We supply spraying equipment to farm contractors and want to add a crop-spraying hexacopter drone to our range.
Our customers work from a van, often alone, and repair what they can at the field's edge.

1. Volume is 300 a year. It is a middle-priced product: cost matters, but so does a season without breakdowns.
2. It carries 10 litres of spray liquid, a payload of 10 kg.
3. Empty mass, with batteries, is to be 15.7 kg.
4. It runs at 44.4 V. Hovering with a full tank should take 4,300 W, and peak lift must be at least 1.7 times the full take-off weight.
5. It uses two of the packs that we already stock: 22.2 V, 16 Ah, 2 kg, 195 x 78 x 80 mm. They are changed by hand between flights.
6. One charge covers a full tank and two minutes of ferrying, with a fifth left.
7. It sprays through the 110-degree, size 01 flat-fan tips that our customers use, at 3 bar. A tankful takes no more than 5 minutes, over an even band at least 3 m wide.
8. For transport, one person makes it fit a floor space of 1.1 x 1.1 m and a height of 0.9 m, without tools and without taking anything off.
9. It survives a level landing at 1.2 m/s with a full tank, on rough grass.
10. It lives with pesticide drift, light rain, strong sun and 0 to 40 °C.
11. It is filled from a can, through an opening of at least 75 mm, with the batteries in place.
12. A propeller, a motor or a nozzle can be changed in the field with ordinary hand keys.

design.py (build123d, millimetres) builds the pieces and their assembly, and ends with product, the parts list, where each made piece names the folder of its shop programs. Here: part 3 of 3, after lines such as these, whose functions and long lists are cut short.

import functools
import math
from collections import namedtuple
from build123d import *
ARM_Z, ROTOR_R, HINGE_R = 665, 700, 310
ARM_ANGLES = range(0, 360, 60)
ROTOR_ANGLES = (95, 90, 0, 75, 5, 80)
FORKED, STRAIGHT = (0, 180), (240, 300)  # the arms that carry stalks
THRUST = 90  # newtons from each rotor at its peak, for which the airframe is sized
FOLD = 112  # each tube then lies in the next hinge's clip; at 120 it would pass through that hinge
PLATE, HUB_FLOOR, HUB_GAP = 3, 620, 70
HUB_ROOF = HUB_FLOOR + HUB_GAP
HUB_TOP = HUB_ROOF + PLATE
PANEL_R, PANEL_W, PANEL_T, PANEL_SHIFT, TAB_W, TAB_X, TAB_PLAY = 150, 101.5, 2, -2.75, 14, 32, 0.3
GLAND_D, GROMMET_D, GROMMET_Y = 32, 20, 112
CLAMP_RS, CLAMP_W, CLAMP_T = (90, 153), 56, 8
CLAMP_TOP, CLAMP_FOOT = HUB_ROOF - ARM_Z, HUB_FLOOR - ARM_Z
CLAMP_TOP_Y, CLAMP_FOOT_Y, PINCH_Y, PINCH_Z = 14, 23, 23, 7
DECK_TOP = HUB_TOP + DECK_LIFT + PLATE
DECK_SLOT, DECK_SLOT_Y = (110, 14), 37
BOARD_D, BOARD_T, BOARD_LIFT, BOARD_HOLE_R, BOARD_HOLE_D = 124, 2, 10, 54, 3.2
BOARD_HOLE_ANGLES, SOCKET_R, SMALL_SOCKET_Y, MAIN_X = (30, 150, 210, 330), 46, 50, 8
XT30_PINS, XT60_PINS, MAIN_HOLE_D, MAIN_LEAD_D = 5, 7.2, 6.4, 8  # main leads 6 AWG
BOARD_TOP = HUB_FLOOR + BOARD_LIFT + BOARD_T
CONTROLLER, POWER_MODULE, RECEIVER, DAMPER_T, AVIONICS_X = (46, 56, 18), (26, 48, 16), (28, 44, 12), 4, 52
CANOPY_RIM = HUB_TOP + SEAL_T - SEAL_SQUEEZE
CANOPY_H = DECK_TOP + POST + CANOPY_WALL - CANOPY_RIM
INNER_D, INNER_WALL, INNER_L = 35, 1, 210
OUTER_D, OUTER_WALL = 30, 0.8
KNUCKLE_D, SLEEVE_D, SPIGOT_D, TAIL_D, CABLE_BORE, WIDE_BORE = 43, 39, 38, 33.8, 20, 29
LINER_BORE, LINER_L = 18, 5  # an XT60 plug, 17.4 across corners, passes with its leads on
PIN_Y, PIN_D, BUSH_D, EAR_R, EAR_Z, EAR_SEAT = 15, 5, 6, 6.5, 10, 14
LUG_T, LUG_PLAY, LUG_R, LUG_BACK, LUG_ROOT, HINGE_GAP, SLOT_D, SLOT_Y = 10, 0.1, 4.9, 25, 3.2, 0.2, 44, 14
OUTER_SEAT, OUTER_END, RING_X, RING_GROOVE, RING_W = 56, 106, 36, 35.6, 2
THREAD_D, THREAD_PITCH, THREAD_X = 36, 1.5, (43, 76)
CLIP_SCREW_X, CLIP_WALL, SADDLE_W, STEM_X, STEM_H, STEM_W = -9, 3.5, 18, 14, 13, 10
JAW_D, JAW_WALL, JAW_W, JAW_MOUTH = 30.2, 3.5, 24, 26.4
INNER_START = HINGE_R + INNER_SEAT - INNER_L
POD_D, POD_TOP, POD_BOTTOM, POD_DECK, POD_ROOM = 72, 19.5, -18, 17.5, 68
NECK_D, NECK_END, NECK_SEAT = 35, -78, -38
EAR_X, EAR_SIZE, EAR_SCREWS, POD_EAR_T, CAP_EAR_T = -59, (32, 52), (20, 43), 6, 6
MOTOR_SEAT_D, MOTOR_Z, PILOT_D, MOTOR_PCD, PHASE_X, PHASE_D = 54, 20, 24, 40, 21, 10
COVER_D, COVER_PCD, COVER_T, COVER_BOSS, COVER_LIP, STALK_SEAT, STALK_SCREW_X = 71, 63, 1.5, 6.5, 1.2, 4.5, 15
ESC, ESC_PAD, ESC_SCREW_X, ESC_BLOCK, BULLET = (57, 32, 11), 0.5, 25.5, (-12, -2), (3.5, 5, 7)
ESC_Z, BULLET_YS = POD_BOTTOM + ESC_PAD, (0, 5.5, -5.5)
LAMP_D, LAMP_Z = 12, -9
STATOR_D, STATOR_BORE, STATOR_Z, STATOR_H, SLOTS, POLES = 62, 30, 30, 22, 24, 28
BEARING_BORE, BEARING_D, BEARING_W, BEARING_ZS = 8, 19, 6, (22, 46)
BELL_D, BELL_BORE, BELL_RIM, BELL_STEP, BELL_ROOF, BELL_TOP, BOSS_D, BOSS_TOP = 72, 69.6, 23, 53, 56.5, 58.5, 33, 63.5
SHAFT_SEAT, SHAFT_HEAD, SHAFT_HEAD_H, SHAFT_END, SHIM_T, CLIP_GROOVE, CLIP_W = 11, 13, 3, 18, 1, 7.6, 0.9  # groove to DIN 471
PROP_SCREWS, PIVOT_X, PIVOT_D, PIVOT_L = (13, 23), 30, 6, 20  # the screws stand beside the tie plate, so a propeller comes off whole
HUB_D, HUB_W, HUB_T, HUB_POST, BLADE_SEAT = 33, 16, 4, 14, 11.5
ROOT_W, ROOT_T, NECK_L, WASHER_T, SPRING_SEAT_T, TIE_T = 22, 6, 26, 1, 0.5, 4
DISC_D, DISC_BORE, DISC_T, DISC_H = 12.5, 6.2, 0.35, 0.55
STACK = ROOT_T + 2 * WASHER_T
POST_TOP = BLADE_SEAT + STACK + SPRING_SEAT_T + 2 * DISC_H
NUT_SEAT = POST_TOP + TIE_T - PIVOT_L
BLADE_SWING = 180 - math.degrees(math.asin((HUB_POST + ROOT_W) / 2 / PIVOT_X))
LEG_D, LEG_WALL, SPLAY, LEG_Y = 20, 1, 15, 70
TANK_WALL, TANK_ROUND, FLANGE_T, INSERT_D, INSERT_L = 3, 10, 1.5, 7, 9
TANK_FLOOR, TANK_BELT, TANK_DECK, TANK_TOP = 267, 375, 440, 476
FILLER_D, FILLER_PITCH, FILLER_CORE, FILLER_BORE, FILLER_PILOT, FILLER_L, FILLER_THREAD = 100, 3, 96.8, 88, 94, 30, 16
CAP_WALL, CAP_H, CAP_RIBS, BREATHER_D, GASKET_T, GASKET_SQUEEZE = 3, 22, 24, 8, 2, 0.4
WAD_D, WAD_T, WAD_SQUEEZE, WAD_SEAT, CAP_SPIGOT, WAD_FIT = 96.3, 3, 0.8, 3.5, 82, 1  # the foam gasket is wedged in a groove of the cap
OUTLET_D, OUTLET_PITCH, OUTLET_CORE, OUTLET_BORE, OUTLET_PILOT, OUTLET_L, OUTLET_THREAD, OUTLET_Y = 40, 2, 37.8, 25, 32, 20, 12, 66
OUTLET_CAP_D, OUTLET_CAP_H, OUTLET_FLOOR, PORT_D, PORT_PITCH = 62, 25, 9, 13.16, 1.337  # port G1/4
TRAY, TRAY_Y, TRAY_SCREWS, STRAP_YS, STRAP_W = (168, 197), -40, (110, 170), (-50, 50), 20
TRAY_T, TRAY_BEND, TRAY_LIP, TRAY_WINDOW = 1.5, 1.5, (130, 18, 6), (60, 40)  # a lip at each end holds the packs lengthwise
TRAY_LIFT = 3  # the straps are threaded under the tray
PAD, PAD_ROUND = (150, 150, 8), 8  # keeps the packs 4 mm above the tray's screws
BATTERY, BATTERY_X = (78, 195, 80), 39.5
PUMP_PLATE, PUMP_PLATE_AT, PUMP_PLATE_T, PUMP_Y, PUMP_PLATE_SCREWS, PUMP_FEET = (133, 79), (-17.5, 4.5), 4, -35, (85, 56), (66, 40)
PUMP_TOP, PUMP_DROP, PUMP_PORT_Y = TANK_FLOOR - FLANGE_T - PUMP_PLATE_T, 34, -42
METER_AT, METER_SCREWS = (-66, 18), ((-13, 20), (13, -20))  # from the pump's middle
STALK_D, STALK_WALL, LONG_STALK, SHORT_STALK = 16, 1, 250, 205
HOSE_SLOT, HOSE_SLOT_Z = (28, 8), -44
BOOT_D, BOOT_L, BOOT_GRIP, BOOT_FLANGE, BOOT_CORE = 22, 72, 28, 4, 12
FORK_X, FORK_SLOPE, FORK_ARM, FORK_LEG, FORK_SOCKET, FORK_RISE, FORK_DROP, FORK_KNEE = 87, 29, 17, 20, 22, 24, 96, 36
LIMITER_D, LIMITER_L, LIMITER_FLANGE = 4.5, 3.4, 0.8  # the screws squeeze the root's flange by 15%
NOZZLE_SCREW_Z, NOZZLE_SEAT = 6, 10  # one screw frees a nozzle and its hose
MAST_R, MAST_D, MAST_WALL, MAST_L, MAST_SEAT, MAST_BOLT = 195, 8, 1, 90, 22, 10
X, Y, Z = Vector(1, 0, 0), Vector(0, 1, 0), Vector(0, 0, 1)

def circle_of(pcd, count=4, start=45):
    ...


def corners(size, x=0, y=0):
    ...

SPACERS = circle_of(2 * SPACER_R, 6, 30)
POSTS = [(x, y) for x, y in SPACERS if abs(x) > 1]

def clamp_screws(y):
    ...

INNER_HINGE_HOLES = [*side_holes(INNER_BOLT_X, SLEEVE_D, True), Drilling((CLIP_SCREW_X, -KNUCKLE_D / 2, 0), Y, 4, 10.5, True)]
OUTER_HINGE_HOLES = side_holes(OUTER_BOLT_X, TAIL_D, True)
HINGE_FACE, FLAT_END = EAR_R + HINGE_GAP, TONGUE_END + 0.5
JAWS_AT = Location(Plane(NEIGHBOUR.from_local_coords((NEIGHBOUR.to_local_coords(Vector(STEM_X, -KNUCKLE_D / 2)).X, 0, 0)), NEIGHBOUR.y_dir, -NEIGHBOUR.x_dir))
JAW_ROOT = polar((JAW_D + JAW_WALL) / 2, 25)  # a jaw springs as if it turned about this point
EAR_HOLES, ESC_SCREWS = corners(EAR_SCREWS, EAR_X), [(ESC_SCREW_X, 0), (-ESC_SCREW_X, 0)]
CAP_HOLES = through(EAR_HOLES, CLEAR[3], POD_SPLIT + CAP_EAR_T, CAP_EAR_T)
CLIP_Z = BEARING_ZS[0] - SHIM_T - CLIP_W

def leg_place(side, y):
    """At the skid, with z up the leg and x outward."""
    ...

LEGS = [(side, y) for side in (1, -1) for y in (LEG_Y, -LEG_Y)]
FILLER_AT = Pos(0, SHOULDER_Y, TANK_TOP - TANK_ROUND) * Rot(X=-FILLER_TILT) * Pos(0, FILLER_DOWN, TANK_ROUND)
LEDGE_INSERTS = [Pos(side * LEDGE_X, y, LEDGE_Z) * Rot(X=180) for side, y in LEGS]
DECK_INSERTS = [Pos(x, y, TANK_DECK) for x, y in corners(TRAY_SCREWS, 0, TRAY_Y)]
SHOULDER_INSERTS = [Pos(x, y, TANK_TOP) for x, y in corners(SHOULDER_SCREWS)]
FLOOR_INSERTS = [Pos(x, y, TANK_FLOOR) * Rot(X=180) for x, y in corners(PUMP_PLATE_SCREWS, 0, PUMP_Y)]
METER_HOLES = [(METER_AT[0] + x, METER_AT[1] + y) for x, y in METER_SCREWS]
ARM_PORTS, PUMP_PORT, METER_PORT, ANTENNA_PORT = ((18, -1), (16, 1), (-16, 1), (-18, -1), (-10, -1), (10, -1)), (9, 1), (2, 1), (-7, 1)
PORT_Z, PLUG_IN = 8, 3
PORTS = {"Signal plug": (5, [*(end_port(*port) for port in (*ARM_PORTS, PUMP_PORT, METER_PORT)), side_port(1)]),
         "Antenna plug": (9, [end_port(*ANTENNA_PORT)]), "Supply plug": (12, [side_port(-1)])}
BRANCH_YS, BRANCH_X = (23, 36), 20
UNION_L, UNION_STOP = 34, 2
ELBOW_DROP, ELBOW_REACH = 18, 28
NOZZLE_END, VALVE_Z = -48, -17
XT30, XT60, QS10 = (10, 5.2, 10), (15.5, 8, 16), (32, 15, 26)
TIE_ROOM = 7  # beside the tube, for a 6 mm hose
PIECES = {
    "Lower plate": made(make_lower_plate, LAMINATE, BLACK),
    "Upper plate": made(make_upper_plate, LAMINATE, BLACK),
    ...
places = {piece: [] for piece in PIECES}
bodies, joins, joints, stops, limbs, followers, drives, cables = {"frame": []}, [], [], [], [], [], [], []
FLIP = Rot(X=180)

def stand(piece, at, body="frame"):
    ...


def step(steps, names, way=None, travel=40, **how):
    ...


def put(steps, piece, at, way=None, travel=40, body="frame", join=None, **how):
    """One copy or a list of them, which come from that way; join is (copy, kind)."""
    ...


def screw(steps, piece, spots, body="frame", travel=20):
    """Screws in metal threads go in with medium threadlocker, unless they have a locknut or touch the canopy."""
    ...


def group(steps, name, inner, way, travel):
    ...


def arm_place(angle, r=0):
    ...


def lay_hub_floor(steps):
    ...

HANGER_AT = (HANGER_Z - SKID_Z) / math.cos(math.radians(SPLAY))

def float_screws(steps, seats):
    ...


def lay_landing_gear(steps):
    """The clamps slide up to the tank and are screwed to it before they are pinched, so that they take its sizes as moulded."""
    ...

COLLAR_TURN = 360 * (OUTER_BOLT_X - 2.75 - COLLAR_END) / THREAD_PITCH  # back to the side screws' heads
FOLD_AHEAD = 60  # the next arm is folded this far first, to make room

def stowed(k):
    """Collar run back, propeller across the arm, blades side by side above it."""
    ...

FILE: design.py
def lay_arm(steps, k, angle, clamps):
    at, arm, ring = arm_place(angle, HINGE_R), f"arm {k}", f"collar {k}"
    out, parts, pin_at = Plane(at).x_dir, [], at * Pos(0, PIN_Y)
    outer = put(parts, "Outer hinge", at, body=arm)
    put(parts, "Hinge bush", pin_at * Pos(0, 0, -LUG_T / 2), Z, body=arm, join=(outer, "press"))
    seal = put(parts, "O-ring", at * Pos(RING_X + RING_W / 2) * Rot(Y=90), out, 90, arm)
    inner = put(parts, "Inner hinge", at, -out, 50)
    put(parts, "Hinge pin", pin_at * Pos(0, 0, -EAR_Z), Z)
    screw(parts, "Locknut M4", [pin_at * Pos(0, 0, -EAR_Z) * FLIP])
    put(parts, "Arm sleeve", at * Pos(EAR_R - LINER_L) * Rot(Y=90), -out, 70, join=(inner, "glue"))
    put(parts, "Arm sleeve", at * Pos(HINGE_FACE) * Rot(Y=90), out, 110, arm, (outer, "glue"))
    collar = put(parts, "Collar", at, out, 100, ring)
    put(parts, "Outer arm", at * Pos(OUTER_SEAT), out, 60, arm, (outer, "glue"))
    root = put(parts, "Inner arm", arm_place(angle, INNER_START), -out, join=(inner, "glue"))
    for piece, holes, body in (("Cap screw M3x4", OUTER_HINGE_HOLES, arm), ("Button screw M3x4", INNER_HINGE_HOLES[:2], "frame")):
        for h in holes:
            screw(parts, piece, [at * Location(Plane(h.at, z_dir=-h.way))], body)
    clip = put(parts, "Stowage clip", at * JAWS_AT, -Plane(at).y_dir)
    screw(parts, "Button screw M4x10", [at * Pos(CLIP_SCREW_X, -KNUCKLE_D / 2 - CLIP_WALL) * Rot(X=90)])
    if angle == 180:
        foot = arm_place(angle, MAST_R)
        put(parts, "Mast foot", foot, -out, 150, join=(root, "clamp"))
        screw(parts, "Cap screw M3x16", [foot * Pos(0, -5, -26) * Rot(X=90)])
        screw(parts, "Locknut M3", [foot * Pos(0, 5, -26) * Rot(X=-90)])
    group(steps, f"folding arm {k}", parts, out, 100)
    joins.extend([clamp, root, "clamp"] for clamp in clamps)
    screw(steps, "Limit screw", [arm_place(angle, CLAMP_RS[0]) * Pos(0, 0, CLAMP_TOP - 0.5)])
    screw(steps, "Cap screw M3x16", [arm_place(angle, r) * Pos(0, PINCH_Y, PINCH_Z) for r in CLAMP_RS], travel=40)
    ahead, beyond = k % 6 + 1, (k + 1) % 6 + 1
    after = {**stowed(k), **stowed(ahead), f"rotor {beyond}": ARM_ANGLES[beyond - 1] - ROTOR_ANGLES[beyond - 1], f"fold {ahead}": FOLD_AHEAD}
    joints.append({"name": ring, "type": "screw", "on": arm, "moves": ring, "at": at.position, "axis": out, "pitch": THREAD_PITCH,
                   "range": [0, COLLAR_TURN], "holds_by": [seal, collar]})
    joints.append({"name": f"fold {k}", "type": "hinge", "on": "frame", "moves": arm, "at": pin_at.position, "axis": Z, "range": [0, FOLD],
                   "after": after, "holds_by": [collar, inner]})
    stops.extend({"joint": f"fold {k}", "at": end, "between": [outer, inner]} for end in (0, FOLD))
    for s, name in ((1, f"jaw {k}a"), (-1, f"jaw {k}b")):
        span = (s * JAW_ROOT[1], s * JAW_D)
        limbs.append({"name": name, "of": clip, "box": [[-JAW_D, min(span), -1], [JAW_D, max(span), JAW_W + 1]],
                      "at": (at * JAWS_AT * Pos(JAW_ROOT[0], s * JAW_ROOT[1])).position, "axis": Plane(at * JAWS_AT).z_dir * -s, "range": [0, 5]})
        followers.append({"joint": name, "between": [name, f"Outer arm-{(k - 2) % 6 + 1}"], "toward": -1})


def lay_power_unit(steps, k, angle):
    at, arm, rotor = arm_place(angle, ROTOR_R), f"arm {k}", f"rotor {k}"
    spun, out, parts, bell_parts, cover_parts = at * Rot(Z=ROTOR_ANGLES[k - 1] - angle), Plane(at).x_dir, [], [], []
    bell = put(bell_parts, "Bell", spun, body=rotor)
    magnets = put(bell_parts, "Magnet ring", spun, -Z, body=rotor, join=(bell, "glue"))
    shaft = put(bell_parts, "Motor shaft", spun, Z, 50, rotor, (bell, "press"))
    carrier = put(parts, "Stator carrier", at, body=arm)
    lower, upper = ([stand("Bearing outer ring", at * Pos(0, 0, z), arm), stand("Bearing inner ring", at * Pos(0, 0, z), rotor)] for z in BEARING_ZS)
    for rings in (lower, upper):  # sealed, 2RS; the outer rings are set in retaining compound, which holds them when the carrier is hot
        joins.extend([[rings[0], carrier, "press"], [rings[1], shaft, "press"]])  # the shaft is a hand push fit
    step(parts, upper, Z)
    stator = [stand(piece, at * Pos(0, 0, STATOR_Z), arm) for piece in ("Stator", "Winding")]
    step(parts, stator, Z)
    joins.append([stator[0], carrier, "glue"])
    group(parts, f"bell {k}", bell_parts, Z, 50)  # a tube through the empty lower seat backs the upper bearing's inner ring
    step(parts, lower, -Z)  # a flat punch bears on both rings; the carrier is screwed to the nest by its flange, and the shaft's head is backed
    put(parts, "Shim", at * Pos(0, 0, BEARING_ZS[0] - SHIM_T), -Z, body=rotor)
    put(parts, "Circlip", at * Pos(0, 0, CLIP_Z + 0.05), -Z, body=rotor, join=(shaft, "snap"))
    pod = put(parts, "Pod", at, -Z, body=arm)
    screw(parts, "Cap screw M3x8", [at * Pos(x, y, POD_DECK) * FLIP for x, y in circle_of(MOTOR_PCD)], arm, 50)
    put(parts, "Lead sleeve", at * Pos(PHASE_X, 0, POD_DECK), -Z, 50, arm, (carrier, "press"))
    put(parts, "Arm sleeve", at * Pos(NECK_SEAT + 0.5) * Rot(Y=90), -out, 50, arm, (pod, "glue"))
    put(parts, "Lamp", at * Pos(POD_D / 2, 0, LAMP_Z) * Rot(Y=90), out, body=arm, join=(pod, "glue"))
    put(cover_parts, "Pod cover", at * Pos(0, 0, POD_BOTTOM), body=arm)
    put(cover_parts, "Thermal pad", at * Pos(0, 0, POD_BOTTOM), Z, body=arm)
    controller = put(cover_parts, "Speed controller", at, Z, body=arm)
    screw(cover_parts, "Button screw M3x6", [at * Pos(x, y, POD_BOTTOM - COVER_T) * FLIP for x, y in ESC_SCREWS], arm)
    put(cover_parts, "Phase plug", [at * Pos(ESC_BLOCK[1], y) * Rot(Y=90) for y in BULLET_YS], out, 15, arm, (controller, "press"))
    group(parts, f"speed controller {k}", cover_parts, -Z, 40)
    screw(parts, "Button screw M3x6", [at * Pos(x, y, POD_BOTTOM - COVER_T) * FLIP for x, y in circle_of(COVER_PCD)], arm)
    group(steps, f"power unit {k}", parts, out, 60)
    screw(steps, "Button screw M3x4", [at * Pos(EAR_X, 0, -NECK_D / 2) * FLIP], arm)  # its tip, in the tube's wall, clocks the pod and keeps it on
    cap = put(steps, "Pod cap", at, Z, 70, arm)
    screw(steps, "Cap screw M3x12", [at * Pos(*h.at) for h in CAP_HOLES], arm)
    joins.extend([half, f"Outer arm-{k}", "clamp"] for half in (pod, cap))
    joints.append({"name": rotor, "type": "hinge", "on": arm, "moves": rotor, "at": (at * Pos(0, 0, STATOR_Z)).position, "axis": Z})
    # With a full tank, 28 kg, hovering takes 1.41 N m at 4170 rpm, 88% of the rating. The peak, 90 N at 5900 rpm, lifts twice that weight.
    drives.append({"joint": rotor, "by": [stator[0], magnets], "rated": 1.6, "peak": 2.8, "speed": 5900 * 6})


def lay_propeller(steps, k, angle):
    """Stacked head down on its two bolts, with blades that are paired within 0.1 g, then balanced and fitted as one unit."""
    at, rotor, parts = arm_place(angle, ROTOR_R) * Rot(Z=ROTOR_ANGLES[k - 1] - angle) * Pos(0, 0, BOSS_TOP), f"rotor {k}", []

    def pivots(z, turned_over=Pos()):
        return [at * Rot(Z=turn) * Pos(PIVOT_X, 0, z) * turned_over for turn in (0, 180)]

    put(parts, "Tie plate", at * Pos(0, 0, POST_TOP), body=rotor)
    put(parts, "Blade bolt", pivots(NUT_SEAT), Z, body=rotor)
    put(parts, "Disc spring", pivots(POST_TOP, FLIP), -Z, body=rotor)
    put(parts, "Disc spring", pivots(POST_TOP - 2 * DISC_H), -Z, body=rotor)
    put(parts, "Spring seat", pivots(BLADE_SEAT + STACK), -Z, body=rotor)
    put(parts, "Blade washer", pivots(BLADE_SEAT + STACK - WASHER_T), -Z, body=rotor)
    names, roots = (f"blade {k}a", f"blade {k}b"), pivots(BLADE_SEAT + STACK / 2)
    blades = [put(parts, "Blade CW" if k % 2 else "Blade CCW", root, -Z, body=name) for name, root in zip(names, roots)]
    washers = put(parts, "Blade washer", pivots(BLADE_SEAT), -Z, body=rotor)
    hub = put(parts, "Propeller hub", at, -Z, body=rotor)
    screw(parts, "Locknut M5", pivots(NUT_SEAT, FLIP), rotor)
    screw(parts, "Button screw M4x10", [at * Pos(0, 0, POST_TOP + TIE_T)], rotor)
    group(steps, f"propeller {k}", parts, Z, 30)
    screw(steps, "Cap screw M3x10", [at * Pos(x, y, HUB_T) for x, y in corners(PROP_SCREWS)], rotor, 40)
    for name, root, washer, blade in zip(names, roots, washers, blades):
        joints.append({"name": name, "type": "hinge", "on": rotor, "moves": name, "at": root.position, "axis": Z,
                       "range": [-BLADE_SWING, BLADE_SWING], "holds_by": [washer, blade]})
        stops.extend({"joint": name, "at": s * BLADE_SWING, "between": [blade, hub]} for s in (1, -1))


PUMP_AT = Pos(0, PUMP_Y, PUMP_TOP)
MANIFOLD_AT = PUMP_AT * Pos(METER_AT[0], METER_AT[1] + 26, -PUMP_DROP)
OUTLET_AT = Pos(0, OUTLET_Y, TANK_FLOOR - OUTLET_L - GASKET_T + GASKET_SQUEEZE - OUTLET_FLOOR)
TRAY_AT = Pos(0, TRAY_Y, TANK_DECK + FLANGE_T + TRAY_LIFT)
BATTERY_TOP = TRAY_AT.position.Z + TRAY_T + PAD[2] + BATTERY[2]
PLUG_X, PLUG_Y, PLUG_Z = 32, 62, BATTERY_TOP + QS10[1]

def lay_tank(steps):
    parts, cap_parts, mouth = [], [], Plane(FILLER_AT).z_dir
    tank = put(parts, "Tank", Pos())
    put(parts, "Filler neck", FILLER_AT, mouth, 60, join=(tank, "weld"))
    outlet = put(parts, "Outlet neck", Pos(0, OUTLET_Y, TANK_FLOOR) * FLIP, -Z, join=(tank, "weld"))
    for inserts in (DECK_INSERTS + SHOULDER_INSERTS, LEDGE_INSERTS + FLOOR_INSERTS):
        put(parts, "Tank insert", inserts, Plane(inserts[0]).z_dir, 60, join=(tank, "press"))  # melted in; the knurl is 0.4 over the pocket
    screw(parts, "Shoulder plug", [at * Pos(0, 0, FLANGE_T) for at in SHOULDER_INSERTS])
    put(parts, "Strainer", OUTLET_AT * Pos(0, 0, OUTLET_FLOOR), -Z, join=(outlet, "press"))
    put(parts, "Outlet cap", OUTLET_AT, -Z)
    put(parts, "Outlet elbow", OUTLET_AT, -Z)
    put(parts, "Pump plate", PUMP_AT, -Z, 70)
    float_screws(parts, [at * Pos(0, 0, FLANGE_T + PUMP_PLATE_T) for at in FLOOR_INSERTS])
    shaft_at = PUMP_AT * Pos(0, 0, -PUMP_DROP)
    pump = [stand("Pump", PUMP_AT), stand("Pump rotor", shaft_at, "pump shaft")]
    step(parts, pump, -Z, 70)
    screw(parts, "Button screw M4x10", [PUMP_AT * Pos(x, y, -5) * FLIP for x, y in corners(PUMP_FEET)], travel=70)
    joints.append({"name": "pump", "type": "hinge", "on": "frame", "moves": "pump shaft", "at": shaft_at.position, "axis": Y})
    drives.append({"joint": "pump", "by": pump, "rated": 0.15, "peak": 0.3, "speed": 3000 * 6})
    meter = put(parts, "Flowmeter", PUMP_AT * Pos(*METER_AT), -Z, 80)
    screw(parts, "Button screw M3x8", [PUMP_AT * Pos(x, y, -3) * FLIP for x, y in METER_HOLES], travel=70)
    put(parts, "Manifold", MANIFOLD_AT, Y, 30, join=(meter, "press"))  # a push-in collet grips its stem
    put(parts, "Tray spacer", [at * Pos(0, 0, FLANGE_T) for at in DECK_INSERTS], Z, 60)
    tray = put(parts, "Battery tray", TRAY_AT, Z, 60)
    float_screws(parts, [at * Pos(0, 0, FLANGE_T + TRAY_LIFT + TRAY_T) for at in DECK_INSERTS])
    put(parts, "Battery pad", TRAY_AT * Pos(0, 0, TRAY_T), Z, 60, join=(tray, "glue"))
    cap_at = FILLER_AT * Pos(0, 0, FILLER_L + WAD_T - WAD_SQUEEZE)
    cap = put(cap_parts, "Filler cap", cap_at)
    put(cap_parts, "Breather", cap_at * Pos(0, 0, CAP_WALL), mouth, join=(cap, "snap"))
    put(cap_parts, "Filler gasket", cap_at * Pos(0, 0, -WAD_T), -mouth, join=(cap, "press"))
    group(parts, "filler", cap_parts, mouth, 40)
    group(steps, "tank", parts, -Y, 420)


def lay_hub_top(steps):
    for size in ("Arm", "Small"):
        for k, at in enumerate(places[f"{size} socket"], 1):
            put(steps, f"{size} plug", at, Z, 60, join=(f"{size} socket-{k}", "press"))  # sprung contacts hold it
    put(steps, "Side panel", [Rot(Z=a + 30) * Pos(PANEL_R - PANEL_T / 2, 0, HUB_FLOOR + HUB_GAP / 2) * Location(Plane.YZ) for a in ARM_ANGLES], Z, 90)
    plate = put(steps, "Upper plate", Pos(0, 0, HUB_ROOF), Z)
    screw(steps, "Button screw M3x8", [Pos(x, y, HUB_TOP) for x, y in clamp_screws(CLAMP_TOP_Y) + [s for s in SPACERS if s not in POSTS]])
    screw(steps, "Deck standoff", [Pos(x, y, HUB_TOP) for x, y in POSTS])
    deck = put(steps, "Deck", Pos(0, 0, DECK_TOP - PLATE), Z)
    screw(steps, "Canopy post", [Pos(x, y, DECK_TOP) for x, y in POSTS])
    damper = put(steps, "Damping pad", Pos(0, 0, DECK_TOP), Z, join=(deck, "glue"))
    controller = put(steps, "Flight controller", Pos(0, 0, DECK_TOP + DAMPER_T), Z, join=(damper, "glue"))
    for plug, (_, ports) in PORTS.items():
        for port in ports:
            put(steps, plug, Pos(0, 0, DECK_TOP + DAMPER_T) * port, Plane(port).z_dir, 9, join=(controller, "press"))  # it latches
    put(steps, "Power module", Pos(-AVIONICS_X, 0, DECK_TOP), Z, join=(deck, "glue"))  # peelable foam tape, as for the receiver
    put(steps, "Receiver", Pos(AVIONICS_X, 0, DECK_TOP), Z, join=(deck, "glue"))
    put(steps, "Canopy seal", Pos(0, 0, HUB_TOP), Z, 70, join=(plate, "glue"))
    put(steps, "Canopy", Pos(0, 0, CANOPY_RIM), Z, 70)
    crown = [Pos(x, y, CANOPY_RIM + CANOPY_H) for x, y in POSTS]
    put(steps, "Sealing washer", crown, Z)
    screw(steps, "Button screw M3x8", [at * Pos(0, 0, 0.8) for at in crown])
    mast = put(steps, "Mast", Pos(-MAST_R, 0, ARM_Z + MAST_SEAT), Z)
    for piece, s in (("Cap screw M3x20", -1), ("Locknut M3", 1)):
        screw(steps, piece, [Pos(-MAST_R, s * (MAST_D / 2 + 3), ARM_Z + MAST_SEAT + MAST_BOLT) * Rot(X=-90 * s)], travel=25)
    put(steps, "Antenna", Pos(-MAST_R, 0, ARM_Z + MAST_SEAT + MAST_L), Z, join=(mast, "glue"))


BOOT_Z = POD_BOTTOM - STALK_SEAT
STALK_Z = BOOT_Z - BOOT_L + BOOT_GRIP
FORK_Z = STALK_Z - SHORT_STALK
TEE_AT = Vector(0, FORK_SOCKET / 2 + 6, ARM_Z + FORK_Z + 11)
UNIONS, UNION_AT = {0: 150, 300: 180}, Pos(24, 0, -76) * Rot(Y=-152)  # the arms that have one, and the side of the stalk that it lies on


def lay_stalk(steps, k, angle):
    at, arm = arm_place(angle, ROTOR_R), f"arm {k}"
    upright = Pos(at.position)
    boot = put(steps, "Stalk root", at * Pos(0, 0, BOOT_Z), -Z, body=arm)
    bushes = [at * Pos(s * STALK_SCREW_X, 0, BOOT_Z) * FLIP for s in (1, -1)]
    put(steps, "Root bush", bushes, -Z, 90, arm)
    screw(steps, "Button screw M3x8", [bush * Pos(0, 0, LIMITER_L + LIMITER_FLANGE) for bush in bushes], arm, 90)
    holder = put(steps, "Short stalk" if angle in FORKED else "Long stalk", upright * Pos(0, 0, STALK_Z), -Z, body=arm, join=(boot, "press"))
    side = upright * Rot(Z=UNIONS.get(angle, 180))
    held = [boot, put(steps, "Hose union", side * UNION_AT, Plane(side).x_dir, body=arm)] if angle in UNIONS else [boot]
    tie = put(steps, "Union tie" if angle in UNIONS else "Stalk tie", side * Pos(0, 0, BOOT_Z - BOOT_L + 6), body=arm, in_place="tied")
    joins.extend([tie, piece, "tie"] for piece in held)
    nozzles = [upright * Pos(0, 0, STALK_Z - LONG_STALK)]
    if angle in FORKED:
        holder = put(steps, "Fork", upright * Pos(0, 0, FORK_Z), -Z, body=arm, join=(holder, "glue"))
        tee = put(steps, "Hose tee", Pos(TEE_AT + X * at.position.X), Y, body=arm)
        tie = put(steps, "Fork tie", upright * Pos(0, 0, FORK_Z + FORK_RISE - 3) * Rot(Z=90), body=arm, join=(holder, "tie"), in_place="tied")
        joins.append([tie, tee, "tie"])
        nozzles = [upright * Pos(s * FORK_X, 0, FORK_Z - FORK_DROP) for s in (1, -1)]
    for spot in nozzles:
        turn, outside, length = (-90, FORK_LEG, 6) if angle in FORKED else (0, STALK_D, 4)
        put(steps, "Nozzle body", spot * Rot(Z=turn), -Z, body=arm)
        screw(steps, f"Button screw M3x{length}", [spot * Rot(Z=turn) * Pos(-outside / 2, 0, NOZZLE_SCREW_Z) * Rot(Y=-90)], arm)
        for piece in ("Nozzle strainer", "Nozzle tip", "Nozzle cap"):
            put(steps, piece, spot * Pos(0, 0, NOZZLE_END), -Z, body=arm)  # the cap locks with a quarter turn


def lay_batteries(steps):
    for piece, s in (("Red battery", -1), ("Black battery", 1)):
        put(steps, piece, Pos(s * BATTERY_X, TRAY_Y, BATTERY_TOP - BATTERY[2]), path=[[0, 0, TRAY_LIP[1]], [0, -280, 0]])
    for strap in put(steps, "Strap", [TRAY_AT * Pos(0, y) for y in STRAP_YS], in_place="threaded"):
        joins.extend([strap, held, "tie"] for held in ("Battery tray-1", "Red battery-1", "Black battery-1"))
    for s in (1, -1):
        at = Pos(s * PLUG_X, PLUG_Y, PLUG_Z) * Rot(X=90)
        put(steps, "Main plug", at, Z, 20)  # hangs on its leads
        put(steps, "Battery socket", at, Y, join=(f"Main plug-{len(places['Main plug'])}", "press"))  # pulled apart by hand


ROOT_TIE_R, ARM_TIE_R, LEG_TIE_AT, LEAD_TIES = 235, 490, 336, (530, 310)
LEG_TIES = {side: leg_place(side, -LEG_Y) * Pos(0, 0, LEG_TIE_AT) * Rot(Z=turn) for side, turn in ((1, -90), (-1, 0))}


def lay_hose_ties(steps):
    for side, at in LEG_TIES.items():
        put(steps, "Leg tie", at, join=(f"Leg-{LEGS.index((side, -LEG_Y)) + 1}", "tie"), in_place="tied")
        put(steps, "Lead tie", [leg_place(side, LEG_Y) * Pos(0, 0, z) * Rot(Z=90 * side) for z in LEAD_TIES],
            join=(f"Leg-{LEGS.index((side, LEG_Y)) + 1}", "tie"), in_place="tied")
    for k, angle in enumerate(ARM_ANGLES, 1):
        if angle in FORKED + STRAIGHT:
            put(steps, "Arm tie", arm_place(angle, ARM_TIE_R) * Rot(Y=90), body=f"arm {k}", join=(f"Outer arm-{k}", "tie"), in_place="tied")
            if angle:
                put(steps, "Root tie", arm_place(angle, ROOT_TIE_R) * Rot(Y=90), join=(f"Inner arm-{k}", "tie"), in_place="tied")


def lay_out():
    order = []
    clamps = lay_hub_floor(order)
    lay_landing_gear(order)
    for k, angle in enumerate(ARM_ANGLES, 1):
        lay_arm(order, k, angle, clamps[2 * k - 2:2 * k])
        lay_power_unit(order, k, angle)
    lay_hub_top(order)
    for k, angle in enumerate(ARM_ANGLES, 1):
        if angle in FORKED + STRAIGHT:
            lay_stalk(order, k, angle)
        lay_propeller(order, k, angle)
    lay_hose_ties(order)
    lay_batteries(order)
    return order


# ---------------------------------------------------------------- wiring and hoses
PLUS, MINUS, SIGNAL, HOSE = "red rubber", "black rubber", "dark grey rubber", "#e4e6a8 plastic"


def run(d, finish, *points):
    route = [[body, [round(v, 2) for v in at], [round(v, 3) for v in Vector(way).normalized()]] for body, at, way in points]
    cables.append({"d": d, "finish": finish, "through": route})


def on(body, place=Pos()):
    """Gives the function that names a point of a cable, and its direction, from that place on that body."""
    return lambda x, y, z, way: (body, (place * Pos(x, y, z)).position, (place * Pos(*way)).position - place.position)


fixed = on("frame")
PORT_HEIGHT = DECK_TOP + DAMPER_T + PORT_Z
ARCH_R, LEAD_D, LOOP_R = 13, 4.2, 3 * MAIN_LEAD_D
BIGHT_R, BIGHT_Z, SIGNAL_BEND = 14, -6, 9  # each arm's signal lead hangs in a bight in the middle of the hub, which the fold draws on
COIL_R, COIL_Z, PHASE_BEND = 22, 9, 12  # the phase leads lie once round the pod, so that they are plugged in with the cover off
PHASE_TURNS = ((13, 7), (11, 36), (15, -8))  # radius and tilt of each one's first half turn, from its plug
LAMP_LEAD_X, LAMP_LEAD_Z, LAMP_BEND = 10, -4.5, 5  # the lamp's leads lie in a bight beside the speed controller, likewise


def from_controller(x, side):
    """Out of the flight controller's end, and down through the deck."""
    back, slot = side * (CONTROLLER[1] / 2 + PLUG_IN), side * (DECK_SLOT_Y + 3)
    return [fixed(x, back, PORT_HEIGHT, Y * side), fixed(x, slot, DECK_TOP + 3, -Z), fixed(x, slot, HUB_TOP, -Z)]


def out_of_hub(x, y):
    """Down through the far grommet."""
    y += GROMMET_Y
    return [fixed(x + 12, y - 30, ARM_Z + 5, Y), fixed(x, y, HUB_FLOOR + 15, -Z), fixed(x, y, HUB_FLOOR - 8, -Z)]


def round_tank(side, beside=0):
    """Down behind a far leg through its two ties, and in under the tank."""
    leg = on("frame", leg_place(side, LEG_Y) * Rot(Z=90 * side) * Pos((LEG_D + TIE_ROOM) / 2 + beside))
    return [fixed(side * 55, GROMMET_Y + beside, 590, X * side), leg(0, 0, LEAD_TIES[0], -Z), leg(15, 0, HANGER_AT, -Z), leg(0, 0, LEAD_TIES[1], -Z),
            fixed(side * 150, 70 + beside, 285, (-side, -0.6, -0.8))]


def lay_wiring():
    plug_top, arch_top = BOARD_TOP + 1.5 * XT60[2] - ARM_Z, CLAMP_TOP - 2.5
    for k, (angle, port) in enumerate(zip(ARM_ANGLES, ARM_PORTS), 1):
        hub, arm, pod = on("frame", arm_place(angle)), on(f"arm {k}", arm_place(angle)), on(f"arm {k}", arm_place(angle, ROTOR_R))

        def along_arm(y, z):
            """Straight through the open bores, and over the nylon bushes at the fold and at the pod."""
            return [hub(HINGE_R - 60, y, z, X), hub(HINGE_R + EAR_R - 2, y, z, X), arm(HINGE_R + HINGE_FACE + 2, y, z, X), arm(HINGE_R + 60, y, z, X),
                    pod(NECK_SEAT, y, z, X), pod(ESC_BLOCK[0], y, z, X)]

        for s, colour in ((1, PLUS), (-1, MINUS)):
            y = s * XT60_PINS / 2  # an arch in the open hub gives the 29 mm that the fold draws, and springs back
            run(LEAD_D, colour, hub(SOCKET_R, y, plug_top, Z), hub(SOCKET_R - 4, y, arch_top - ARCH_R, Z), hub(SOCKET_R - 4 + ARCH_R, y, arch_top, X),
                hub(INNER_START + 7, y, -2, X), *along_arm(0, s * (LEAD_D / 2 + 0.1)))
        run(2.4, SIGNAL, *from_controller(*port), hub(BIGHT_R, 0, BIGHT_Z + SIGNAL_BEND, -Z), hub(BIGHT_R + SIGNAL_BEND, 0, BIGHT_Z, X),
            hub(INNER_START - 8, 0, 10, X), *along_arm(-3, 0))
        rise = on(f"arm {k}", arm_place(angle, ROTOR_R + PHASE_X) * Rot(Z=-45))
        for (x, y), plug, (r, tilt), colour in zip(circle_of(4.3, 3, 210), BULLET_YS, PHASE_TURNS, (PLUS, "yellow rubber", MINUS)):
            turn = on(f"arm {k}", arm_place(angle, ROTOR_R) * Pos(ESC_BLOCK[1] + BULLET[2], plug) * Rot(X=tilt))
            run(3.6, colour, turn(0, 0, 0, X), turn(r, r, 0, Y), turn(0, 2 * r, 0, -X), pod(x - COIL_R, 0, COIL_Z - y, -Y),
                rise(-x, -PHASE_BEND, POD_DECK - 1 - PHASE_BEND - y, Y), rise(-x, y, POD_DECK - 1, Z), rise(-x, y, STATOR_Z - 3, Z))
        for s, colour in ((0.7, PLUS), (-0.7, MINUS)):  # they part at a small in-line plug
            x, y, low = LAMP_LEAD_X, s - ESC[1] / 2 - LAMP_BEND, LAMP_LEAD_Z - 2 * LAMP_BEND
            run(1.2, colour, pod(x - s, -ESC[1] / 2, low, -Y), pod(x - LAMP_BEND, y, low, -X), pod(-x, y, low, -X), pod(-x - LAMP_BEND, y, low + LAMP_BEND, Z),
                pod(-x, y, LAMP_LEAD_Z, X), pod(x - LAMP_BEND, y, LAMP_LEAD_Z, X), pod(18 - s, s / 2 - 10, LAMP_LEAD_Z, (1, 2, 0)),
                pod(POD_D / 2 - 5, s, LAMP_LEAD_Z, X))

    front, back = PLUG_Y - 1.5 * QS10[2], TRAY_Y + BATTERY[1] / 2
    for s, colour in ((-1, PLUS), (1, MINUS)):
        for x in (PLUG_X + s * MAIN_X, -PLUG_X + s * MAIN_X):
            run(MAIN_LEAD_D, colour, fixed(x, back - 4, PLUG_Z - 2 * LOOP_R, Y), fixed(x, PLUG_Y, PLUG_Z - 2 * LOOP_R, Y),
                fixed(x, PLUG_Y + LOOP_R, PLUG_Z - LOOP_R, Z), fixed(x, PLUG_Y, PLUG_Z, -Y))
        x = s * (PLUG_X + MAIN_X)
        run(MAIN_LEAD_D, colour, fixed(x, front, PLUG_Z, -Y), fixed(x - s * MAIN_X, 0, PLUG_Z + LOOP_R, (-s / 2, 0, 1)), fixed(s * MAIN_X, 0, HUB_FLOOR - 6, Z),
            fixed(s * MAIN_X, 0, BOARD_TOP - BOARD_T, Z))
    x = PLUG_X - MAIN_X
    run(MAIN_LEAD_D, MINUS, fixed(-x, front, PLUG_Z, -Y), fixed(0, front - x, PLUG_Z, X), fixed(x, front, PLUG_Z, Y))  # joins the packs in series

    plug_top, axis = BOARD_TOP + 1.5 * XT30[2], PUMP_TOP - PUMP_DROP
    for x, colour in ((2.5, PLUS), (-2.5, MINUS)):
        run(2, colour, fixed(x, SMALL_SOCKET_Y, plug_top, Z), *out_of_hub(x, 3), *round_tank(1, 0.85 * x), fixed(24, 8 + x, axis, -X))
        run(2, colour, fixed(x, -SMALL_SOCKET_Y, plug_top, Z), fixed(x - 30, -42, HUB_ROOF - 4, (-1, 0, 1)), fixed(x - 46, -DECK_SLOT_Y, DECK_TOP, Z),
            fixed(x - 46, -POWER_MODULE[1] / 2, DECK_TOP + 11, Y))
    for y, colour in ((-3, PLUS), (-1, MINUS), (1, "yellow rubber"), (3, SIGNAL)):  # 5 V and its return; the packs' voltage and its return
        run(1.6, colour, fixed(POWER_MODULE[0] / 2 - AVIONICS_X, y, PORT_HEIGHT, X), fixed(-CONTROLLER[0] / 2 - PLUG_IN, y, PORT_HEIGHT, X))
    run(2, SIGNAL, *from_controller(*PUMP_PORT), *out_of_hub(5, -2), *round_tank(1), fixed(24, 8, axis, -X))
    run(2.4, SIGNAL, *from_controller(*METER_PORT), *out_of_hub(0, -3), *round_tank(-1), fixed(METER_AT[0] - 16, PUMP_Y + METER_AT[1], axis + 15, X))
    foot = ARM_Z + MAST_SEAT + MAST_L
    run(2.4, SIGNAL, *from_controller(*ANTENNA_PORT), *out_of_hub(-5, -2), fixed(-40, 75, 600, (-1, -1, 0)), fixed(-140, 25, 605, -X),
        fixed(14 - MAST_R, 22, ARM_Z, Z), fixed(11 - MAST_R, 4, foot - 40, Z), fixed(11 - MAST_R, 4, foot, Z))
    for y, colour in ((-1.25, MINUS), (0, PLUS), (1.25, SIGNAL)):
        run(1.2, colour, fixed(AVIONICS_X - RECEIVER[0] / 2, y, DECK_TOP + 8, -X), fixed(CONTROLLER[0] / 2 + PLUG_IN, y, PORT_HEIGHT, -X))


def lay_hoses():
    axis, port_y = PUMP_TOP - PUMP_DROP, PUMP_Y + PUMP_PORT_Y
    run(12, "#eef2d8 plastic", on("frame", OUTLET_AT)(ELBOW_REACH - 12, 0, -ELBOW_DROP, X), fixed(122, (OUTLET_Y + port_y) / 2, axis + 14, -Y),
        fixed(48, port_y, axis, -X), fixed(31, port_y, axis, -X))
    run(8, HOSE, fixed(METER_AT[0], port_y + 8, axis, Y), fixed(METER_AT[0], PUMP_Y + METER_AT[1] - 14, axis, Y))
    branch = on("frame", MANIFOLD_AT)
    right, left = ((at * Pos((LEG_D + TIE_ROOM) / 2)).position for at in LEG_TIES.values())
    rises = {0: [branch(BRANCH_X - 8, BRANCH_YS[0], 0, X), fixed(30, 32, axis + 2, X), fixed(110, -35, 272, (1, -1, 1)), fixed(*right, (1, 0, 1)),
                 fixed(340, -45, 515, (1, 0.3, 1))],
             300: [branch(BRANCH_X - 8, BRANCH_YS[1], 0, X), fixed(30, 45, axis, X), fixed(125, 5, 290, (1, -0.7, 1.2)),
                   fixed(186, -45, 400, (0, -0.3, 1)), fixed(140, -95, 560, (-0.3, -0.4, 1))],
             180: [branch(8 - BRANCH_X, BRANCH_YS[0], 0, -X), branch(-BRANCH_X - 4, BRANCH_YS[0], 0, -X), fixed(-150, -10, 195, (-1, -1, 0)),
                   fixed(-208, -45, 275, (-0.2, -0.4, 1)),
                   fixed(*left, (0.1, -0.1, 1)), fixed(-196, -67, 372, (0, 0.2, 1)), fixed(-195, -50, 430, (0, 0.4, 1)),
                   fixed(-160, -20, 570, Z), fixed(-MAST_R, -14, 634, (-1, 0.2, 0.5))],
             240: [branch(8 - BRANCH_X, BRANCH_YS[1], 0, -X), branch(-BRANCH_X - 4, BRANCH_YS[1], 0, -X), fixed(-170, 10, 310, (-0.6, -0.4, 1)),
                   fixed(-188, -40, 410, (0, -0.4, 1)),
                   fixed(-145, -100, 560, (0.3, -0.4, 1))]}
    for angle, rise in rises.items():
        body = f"arm {ARM_ANGLES.index(angle) + 1}"
        hub, arm, stalk = on("frame", arm_place(angle)), on(body, arm_place(angle)), on(body, Pos(arm_place(angle, ROTOR_R).position))
        if angle:
            rise += [hub(ROOT_TIE_R, 0, -(INNER_D + TIE_ROOM) / 2, X), hub(HINGE_R - 35, 8, -40, X), arm(HINGE_R + 50, 8, -42, X)]
        rise.append(arm(ARM_TIE_R, 0, -(OUTER_D + TIE_ROOM) / 2, X))
        rise.append({0: arm(640, 8, -40, (1, 0, -0.2)), 180: arm(630, -8, -85, (1, 0, -1))}.get(angle, arm(NECK_END + ROTOR_R, -12, -26, X)))
        slot = STALK_Z + HOSE_SLOT_Z
        if angle in UNIONS:
            union = on(body, Pos(arm_place(angle, ROTOR_R).position) * Rot(Z=UNIONS[angle]) * UNION_AT)
            run(6, HOSE, *rise, union(0, 0, -UNION_L / 2, Z), union(0, 0, -UNION_STOP, Z))
            rise = [union(0, 0, UNION_STOP, Z), union(0, 0, UNION_L / 2, Z)]
        elif angle in STRAIGHT:
            rise.append(stalk(-20, 2, slot + 32, (0.2, -0.2, -1)))
        if angle in STRAIGHT:
            run(6, HOSE, *rise, stalk(-STALK_D / 2 + 0.5, 0, slot, (0.45, 0, -1)), stalk(0, 0, slot - 28, -Z),
                stalk(0, 0, STALK_Z - LONG_STALK + NOZZLE_SEAT + 1, -Z))
            continue
        _, y, z = TEE_AT - Z * ARM_Z
        behind = [stalk(-9, 8, -112, (0.15, 0.15, -1)), stalk(-2, y - 2, -160, -Z)] * (angle in UNIONS)
        run(6, HOSE, *rise, *behind, stalk(0, y, z + 22, -Z), stalk(0, y, z + 8, -Z))
        for s in (1, -1):
            run(6, HOSE, stalk(s * 7, y, z, X * s), stalk(s * 18, y, z, X * s), stalk(s * FORK_X, 0, FORK_Z - FORK_KNEE + 2, -Z),
                stalk(s * FORK_X, 0, FORK_Z - FORK_DROP + NOZZLE_SEAT + 1, -Z))


def copies(piece):
    shape = PIECES[piece][0]()
    return [at * shape for at in places[piece]]


if __name__ == "__main__":
    order = lay_out()
    lay_wiring()
    lay_hoses()
    assembly = Compound(children=[
        *copies("Lower plate"),  # Lower plate
        *copies("Upper plate"),  # Upper plate
        *copies("Side panel"),  # Side panel
        *copies("Deck"),  # Deck
        *copies("Root clamp"),  # Root clamp
        *copies("Root web"),  # Root web
        *copies("Canopy"),  # Canopy
        *copies("Canopy seal"),  # Canopy seal
        *copies("Distribution board"),  # Distribution board
        *copies("Inner arm"),  # Inner arm
        *copies("Outer arm"),  # Outer arm
        *copies("Inner hinge"),  # Inner hinge
        *copies("Outer hinge"),  # Outer hinge
        *copies("Collar"),  # Collar
        *copies("Stowage clip"),  # Stowage clip
        *copies("Pod"),  # Pod
        *copies("Pod cap"),  # Pod cap
        *copies("Pod cover"),  # Pod cover
        *copies("Stator carrier"),  # Stator carrier
        *copies("Bell"),  # Bell
        *copies("Motor shaft"),  # Motor shaft
        *copies("Propeller hub"),  # Propeller hub
        *copies("Tie plate"),  # Tie plate
        *copies("Blade CCW"),  # Blade CCW
        *copies("Blade CW"),  # Blade CW
        *copies("Leg socket"),  # Leg socket
        *copies("Skid tee"),  # Skid tee
        *copies("Tank clamp"),  # Tank clamp
        *copies("Leg"),  # Leg
        *copies("Skid"),  # Skid
        *copies("Skid sleeve"),  # Skid sleeve
        *copies("Skid cap"),  # Skid cap
        *copies("Tank"),  # Tank
        *copies("Filler neck"),  # Filler neck
        *copies("Outlet neck"),  # Outlet neck
        *copies("Filler cap"),  # Filler cap
        *copies("Filler gasket"),  # Filler gasket
        *copies("Outlet cap"),  # Outlet cap
        *copies("Battery tray"),  # Battery tray
        *copies("Battery pad"),  # Battery pad
        *copies("Pump plate"),  # Pump plate
        *copies("Stalk root"),  # Stalk root
        *copies("Long stalk"),  # Long stalk
        *copies("Short stalk"),  # Short stalk
        *copies("Fork"),  # Fork
        *copies("Mast foot"),  # Mast foot
        *copies("Mast"),  # Mast
        *copies("Stator"),  # Stator
        *copies("Winding"),  # Winding
        *copies("Magnet ring"),  # Magnet ring
        *copies("Bearing outer ring"),  # Bearing outer ring
        *copies("Bearing inner ring"),  # Bearing inner ring
        *copies("Shim"),  # Shim
        *copies("Circlip"),  # Circlip
        *copies("Speed controller"),  # Speed controller
        *copies("Thermal pad"),  # Thermal pad
        *copies("Phase plug"),  # Phase plug
        *copies("Lead sleeve"),  # Lead sleeve
        *copies("Arm sleeve"),  # Arm sleeve
        *copies("Lamp"),  # Lamp
        *copies("Blade washer"),  # Blade washer
        *copies("Spring seat"),  # Spring seat
        *copies("Disc spring"),  # Disc spring
        *copies("Blade bolt"),  # Blade bolt
        *copies("Hinge pin"),  # Hinge pin
        *copies("Hinge bush"),  # Hinge bush
        *copies("O-ring"),  # O-ring
        *copies("Spacer"),  # Spacer
        *copies("Deck standoff"),  # Deck standoff
        *copies("Canopy post"),  # Canopy post
        *copies("Board standoff"),  # Board standoff
        *copies("Sealing washer"),  # Sealing washer
        *copies("Grommet"),  # Grommet
        *copies("Lead grip"),  # Lead grip
        *copies("Panel seal"),  # Panel seal
        *copies("Arm socket"),  # Arm socket
        *copies("Arm plug"),  # Arm plug
        *copies("Small socket"),  # Small socket
        *copies("Small plug"),  # Small plug
        *copies("Battery socket"),  # Battery socket
        *copies("Main plug"),  # Main plug
        *copies("Damping pad"),  # Damping pad
        *copies("Flight controller"),  # Flight controller
        *copies("Power module"),  # Power module
        *copies("Receiver"),  # Receiver
        *copies("Antenna"),  # Antenna
        *copies("Red battery"),  # Red battery
        *copies("Black battery"),  # Black battery
        *copies("Strap"),  # Strap
        *copies("Tank insert"),  # Tank insert
        *copies("Tray spacer"),  # Tray spacer
        *copies("Root bush"),  # Root bush
        *copies("Signal plug"),  # Signal plug
        *copies("Antenna plug"),  # Antenna plug
        *copies("Supply plug"),  # Supply plug
        *copies("Breather"),  # Breather
        *copies("Strainer"),  # Strainer
        *copies("Outlet elbow"),  # Outlet elbow
        *copies("Pump"),  # Pump
        *copies("Pump rotor"),  # Pump rotor
        *copies("Flowmeter"),  # Flowmeter
        *copies("Manifold"),  # Manifold
        *copies("Hose tee"),  # Hose tee
        *copies("Hose union"),  # Hose union
        *copies("Nozzle body"),  # Nozzle body
        *copies("Nozzle strainer"),  # Nozzle strainer
        *copies("Nozzle tip"),  # Nozzle tip
        *copies("Nozzle cap"),  # Nozzle cap
        *copies("Stalk tie"),  # Stalk tie
        *copies("Union tie"),  # Union tie
        *copies("Leg tie"),  # Leg tie
        *copies("Lead tie"),  # Lead tie
        *copies("Arm tie"),  # Arm tie
        *copies("Fork tie"),  # Fork tie
        *copies("Root tie"),  # Root tie
        *copies("Wide washer"),  # Wide washer
        *copies("Locknut M3"),  # Locknut M3
        *copies("Locknut M4"),  # Locknut M4
        *copies("Locknut M5"),  # Locknut M5
        *copies("Cap screw M3x4"),  # Cap screw M3x4
        *copies("Cap screw M3x8"),  # Cap screw M3x8
        *copies("Cap screw M3x10"),  # Cap screw M3x10
        *copies("Cap screw M3x12"),  # Cap screw M3x12
        *copies("Cap screw M3x16"),  # Cap screw M3x16
        *copies("Cap screw M3x20"),  # Cap screw M3x20
        *copies("Cap screw M4x12"),  # Cap screw M4x12
        *copies("Button screw M3x4"),  # Button screw M3x4
        *copies("Button screw M3x6"),  # Button screw M3x6
        *copies("Button screw M3x8"),  # Button screw M3x8
        *copies("Button screw M3x10"),  # Button screw M3x10
        *copies("Button screw M4x10"),  # Button screw M4x10
        *copies("Button screw M4x12"),  # Button screw M4x12
        *copies("Shoulder plug"),  # Shoulder plug
        *copies("Limit screw"),  # Limit screw
    ])

    SIX = range(1, 7)
    spinning = {**{f"rotor {k}": 1800 * (-1) ** k for k in SIX}, "pump": 1440}  # neighbours turn opposite ways
    packed = {joint: value + spinning.get(joint, 0) for k in SIX for joint, value in stowed(k).items()}
    product = {
        "name": "Crop-spraying hexacopter drone, 10 litres",
        "yearly": 300,
        "pieces": {piece: entry for piece, (_, entry) in PIECES.items()},
        "bodies": bodies,
        "joins": joins,
        "joints": sorted(joints, key=lambda joint: joint["on"] != "frame"),
        "stops": stops,
        "limbs": limbs,
        "followers": followers,
        "drives": drives,
        "tools": [{"on": "Tank-1", "at": [0, 0, TANK_BELT], "payload_kg": 10}],
        "balances": True,  # it flies
        "carries": [{"on": ["Tank-1"], "newtons": 100}],
        # 44.4 V bus (50.4 full, 40 empty under load): two 6S 16 Ah 25 C packs in series, by 180 A anti-spark plugs and 6 AWG to the coated
        #   distribution board; 97 A in loaded hover, and 280 A for the seconds that all six motors give their peak.
        #   Each motor: XT60 and 12 AWG through its arm to the 60 A speed controller in its pod (47 A peak), three plugged phase leads to the winding.
        #   Pump (2 A) and power module (0.5 A): an XT30 socket and a 5 A fuse each on the board. The packs' own protection guards the rest.
        # 5 V rail: power module, 3 A, to the flight controller's 4-pin plug, whose other two pins bring the packs' voltage: it warns at 43.2 V
        #   and lands at 42. The controller feeds receiver and flowmeter by 3 pins and the antenna by 6 (5 V, ground, serial pair, compass pair),
        #   and signals to each speed controller and to the pump. Each lamp hangs on its pod's speed controller.
        # There are no brakes, encoders or stop button: the radio disarms the motors, and the battery plugs isolate them.
        "cables": cables,  # signal leads have several cores, and the leads of an arm share a braided sleeve
        "order": order,
        "show": [{"move": spinning, "seconds": 3.5, "steady": True}, {"move": packed, "seconds": 1.2},
                 {"move": {f"fold {k}": FOLD for k in SIX}, "seconds": 1.6}],
        "spec": {"grams": 15700,
                 "volts": 44.4, "watts": 4300,
                 "loads": [{"on": "Pod-1", "newtons": THRUST, "way": Z}],
                 "flows": [{"of": "water", "bar": 0, "in": [0, 0, TANK_BELT], "out": (OUTLET_AT * Pos(ELBOW_REACH - 2, 0, -ELBOW_DROP)).position, "bore": 3}]},
    }
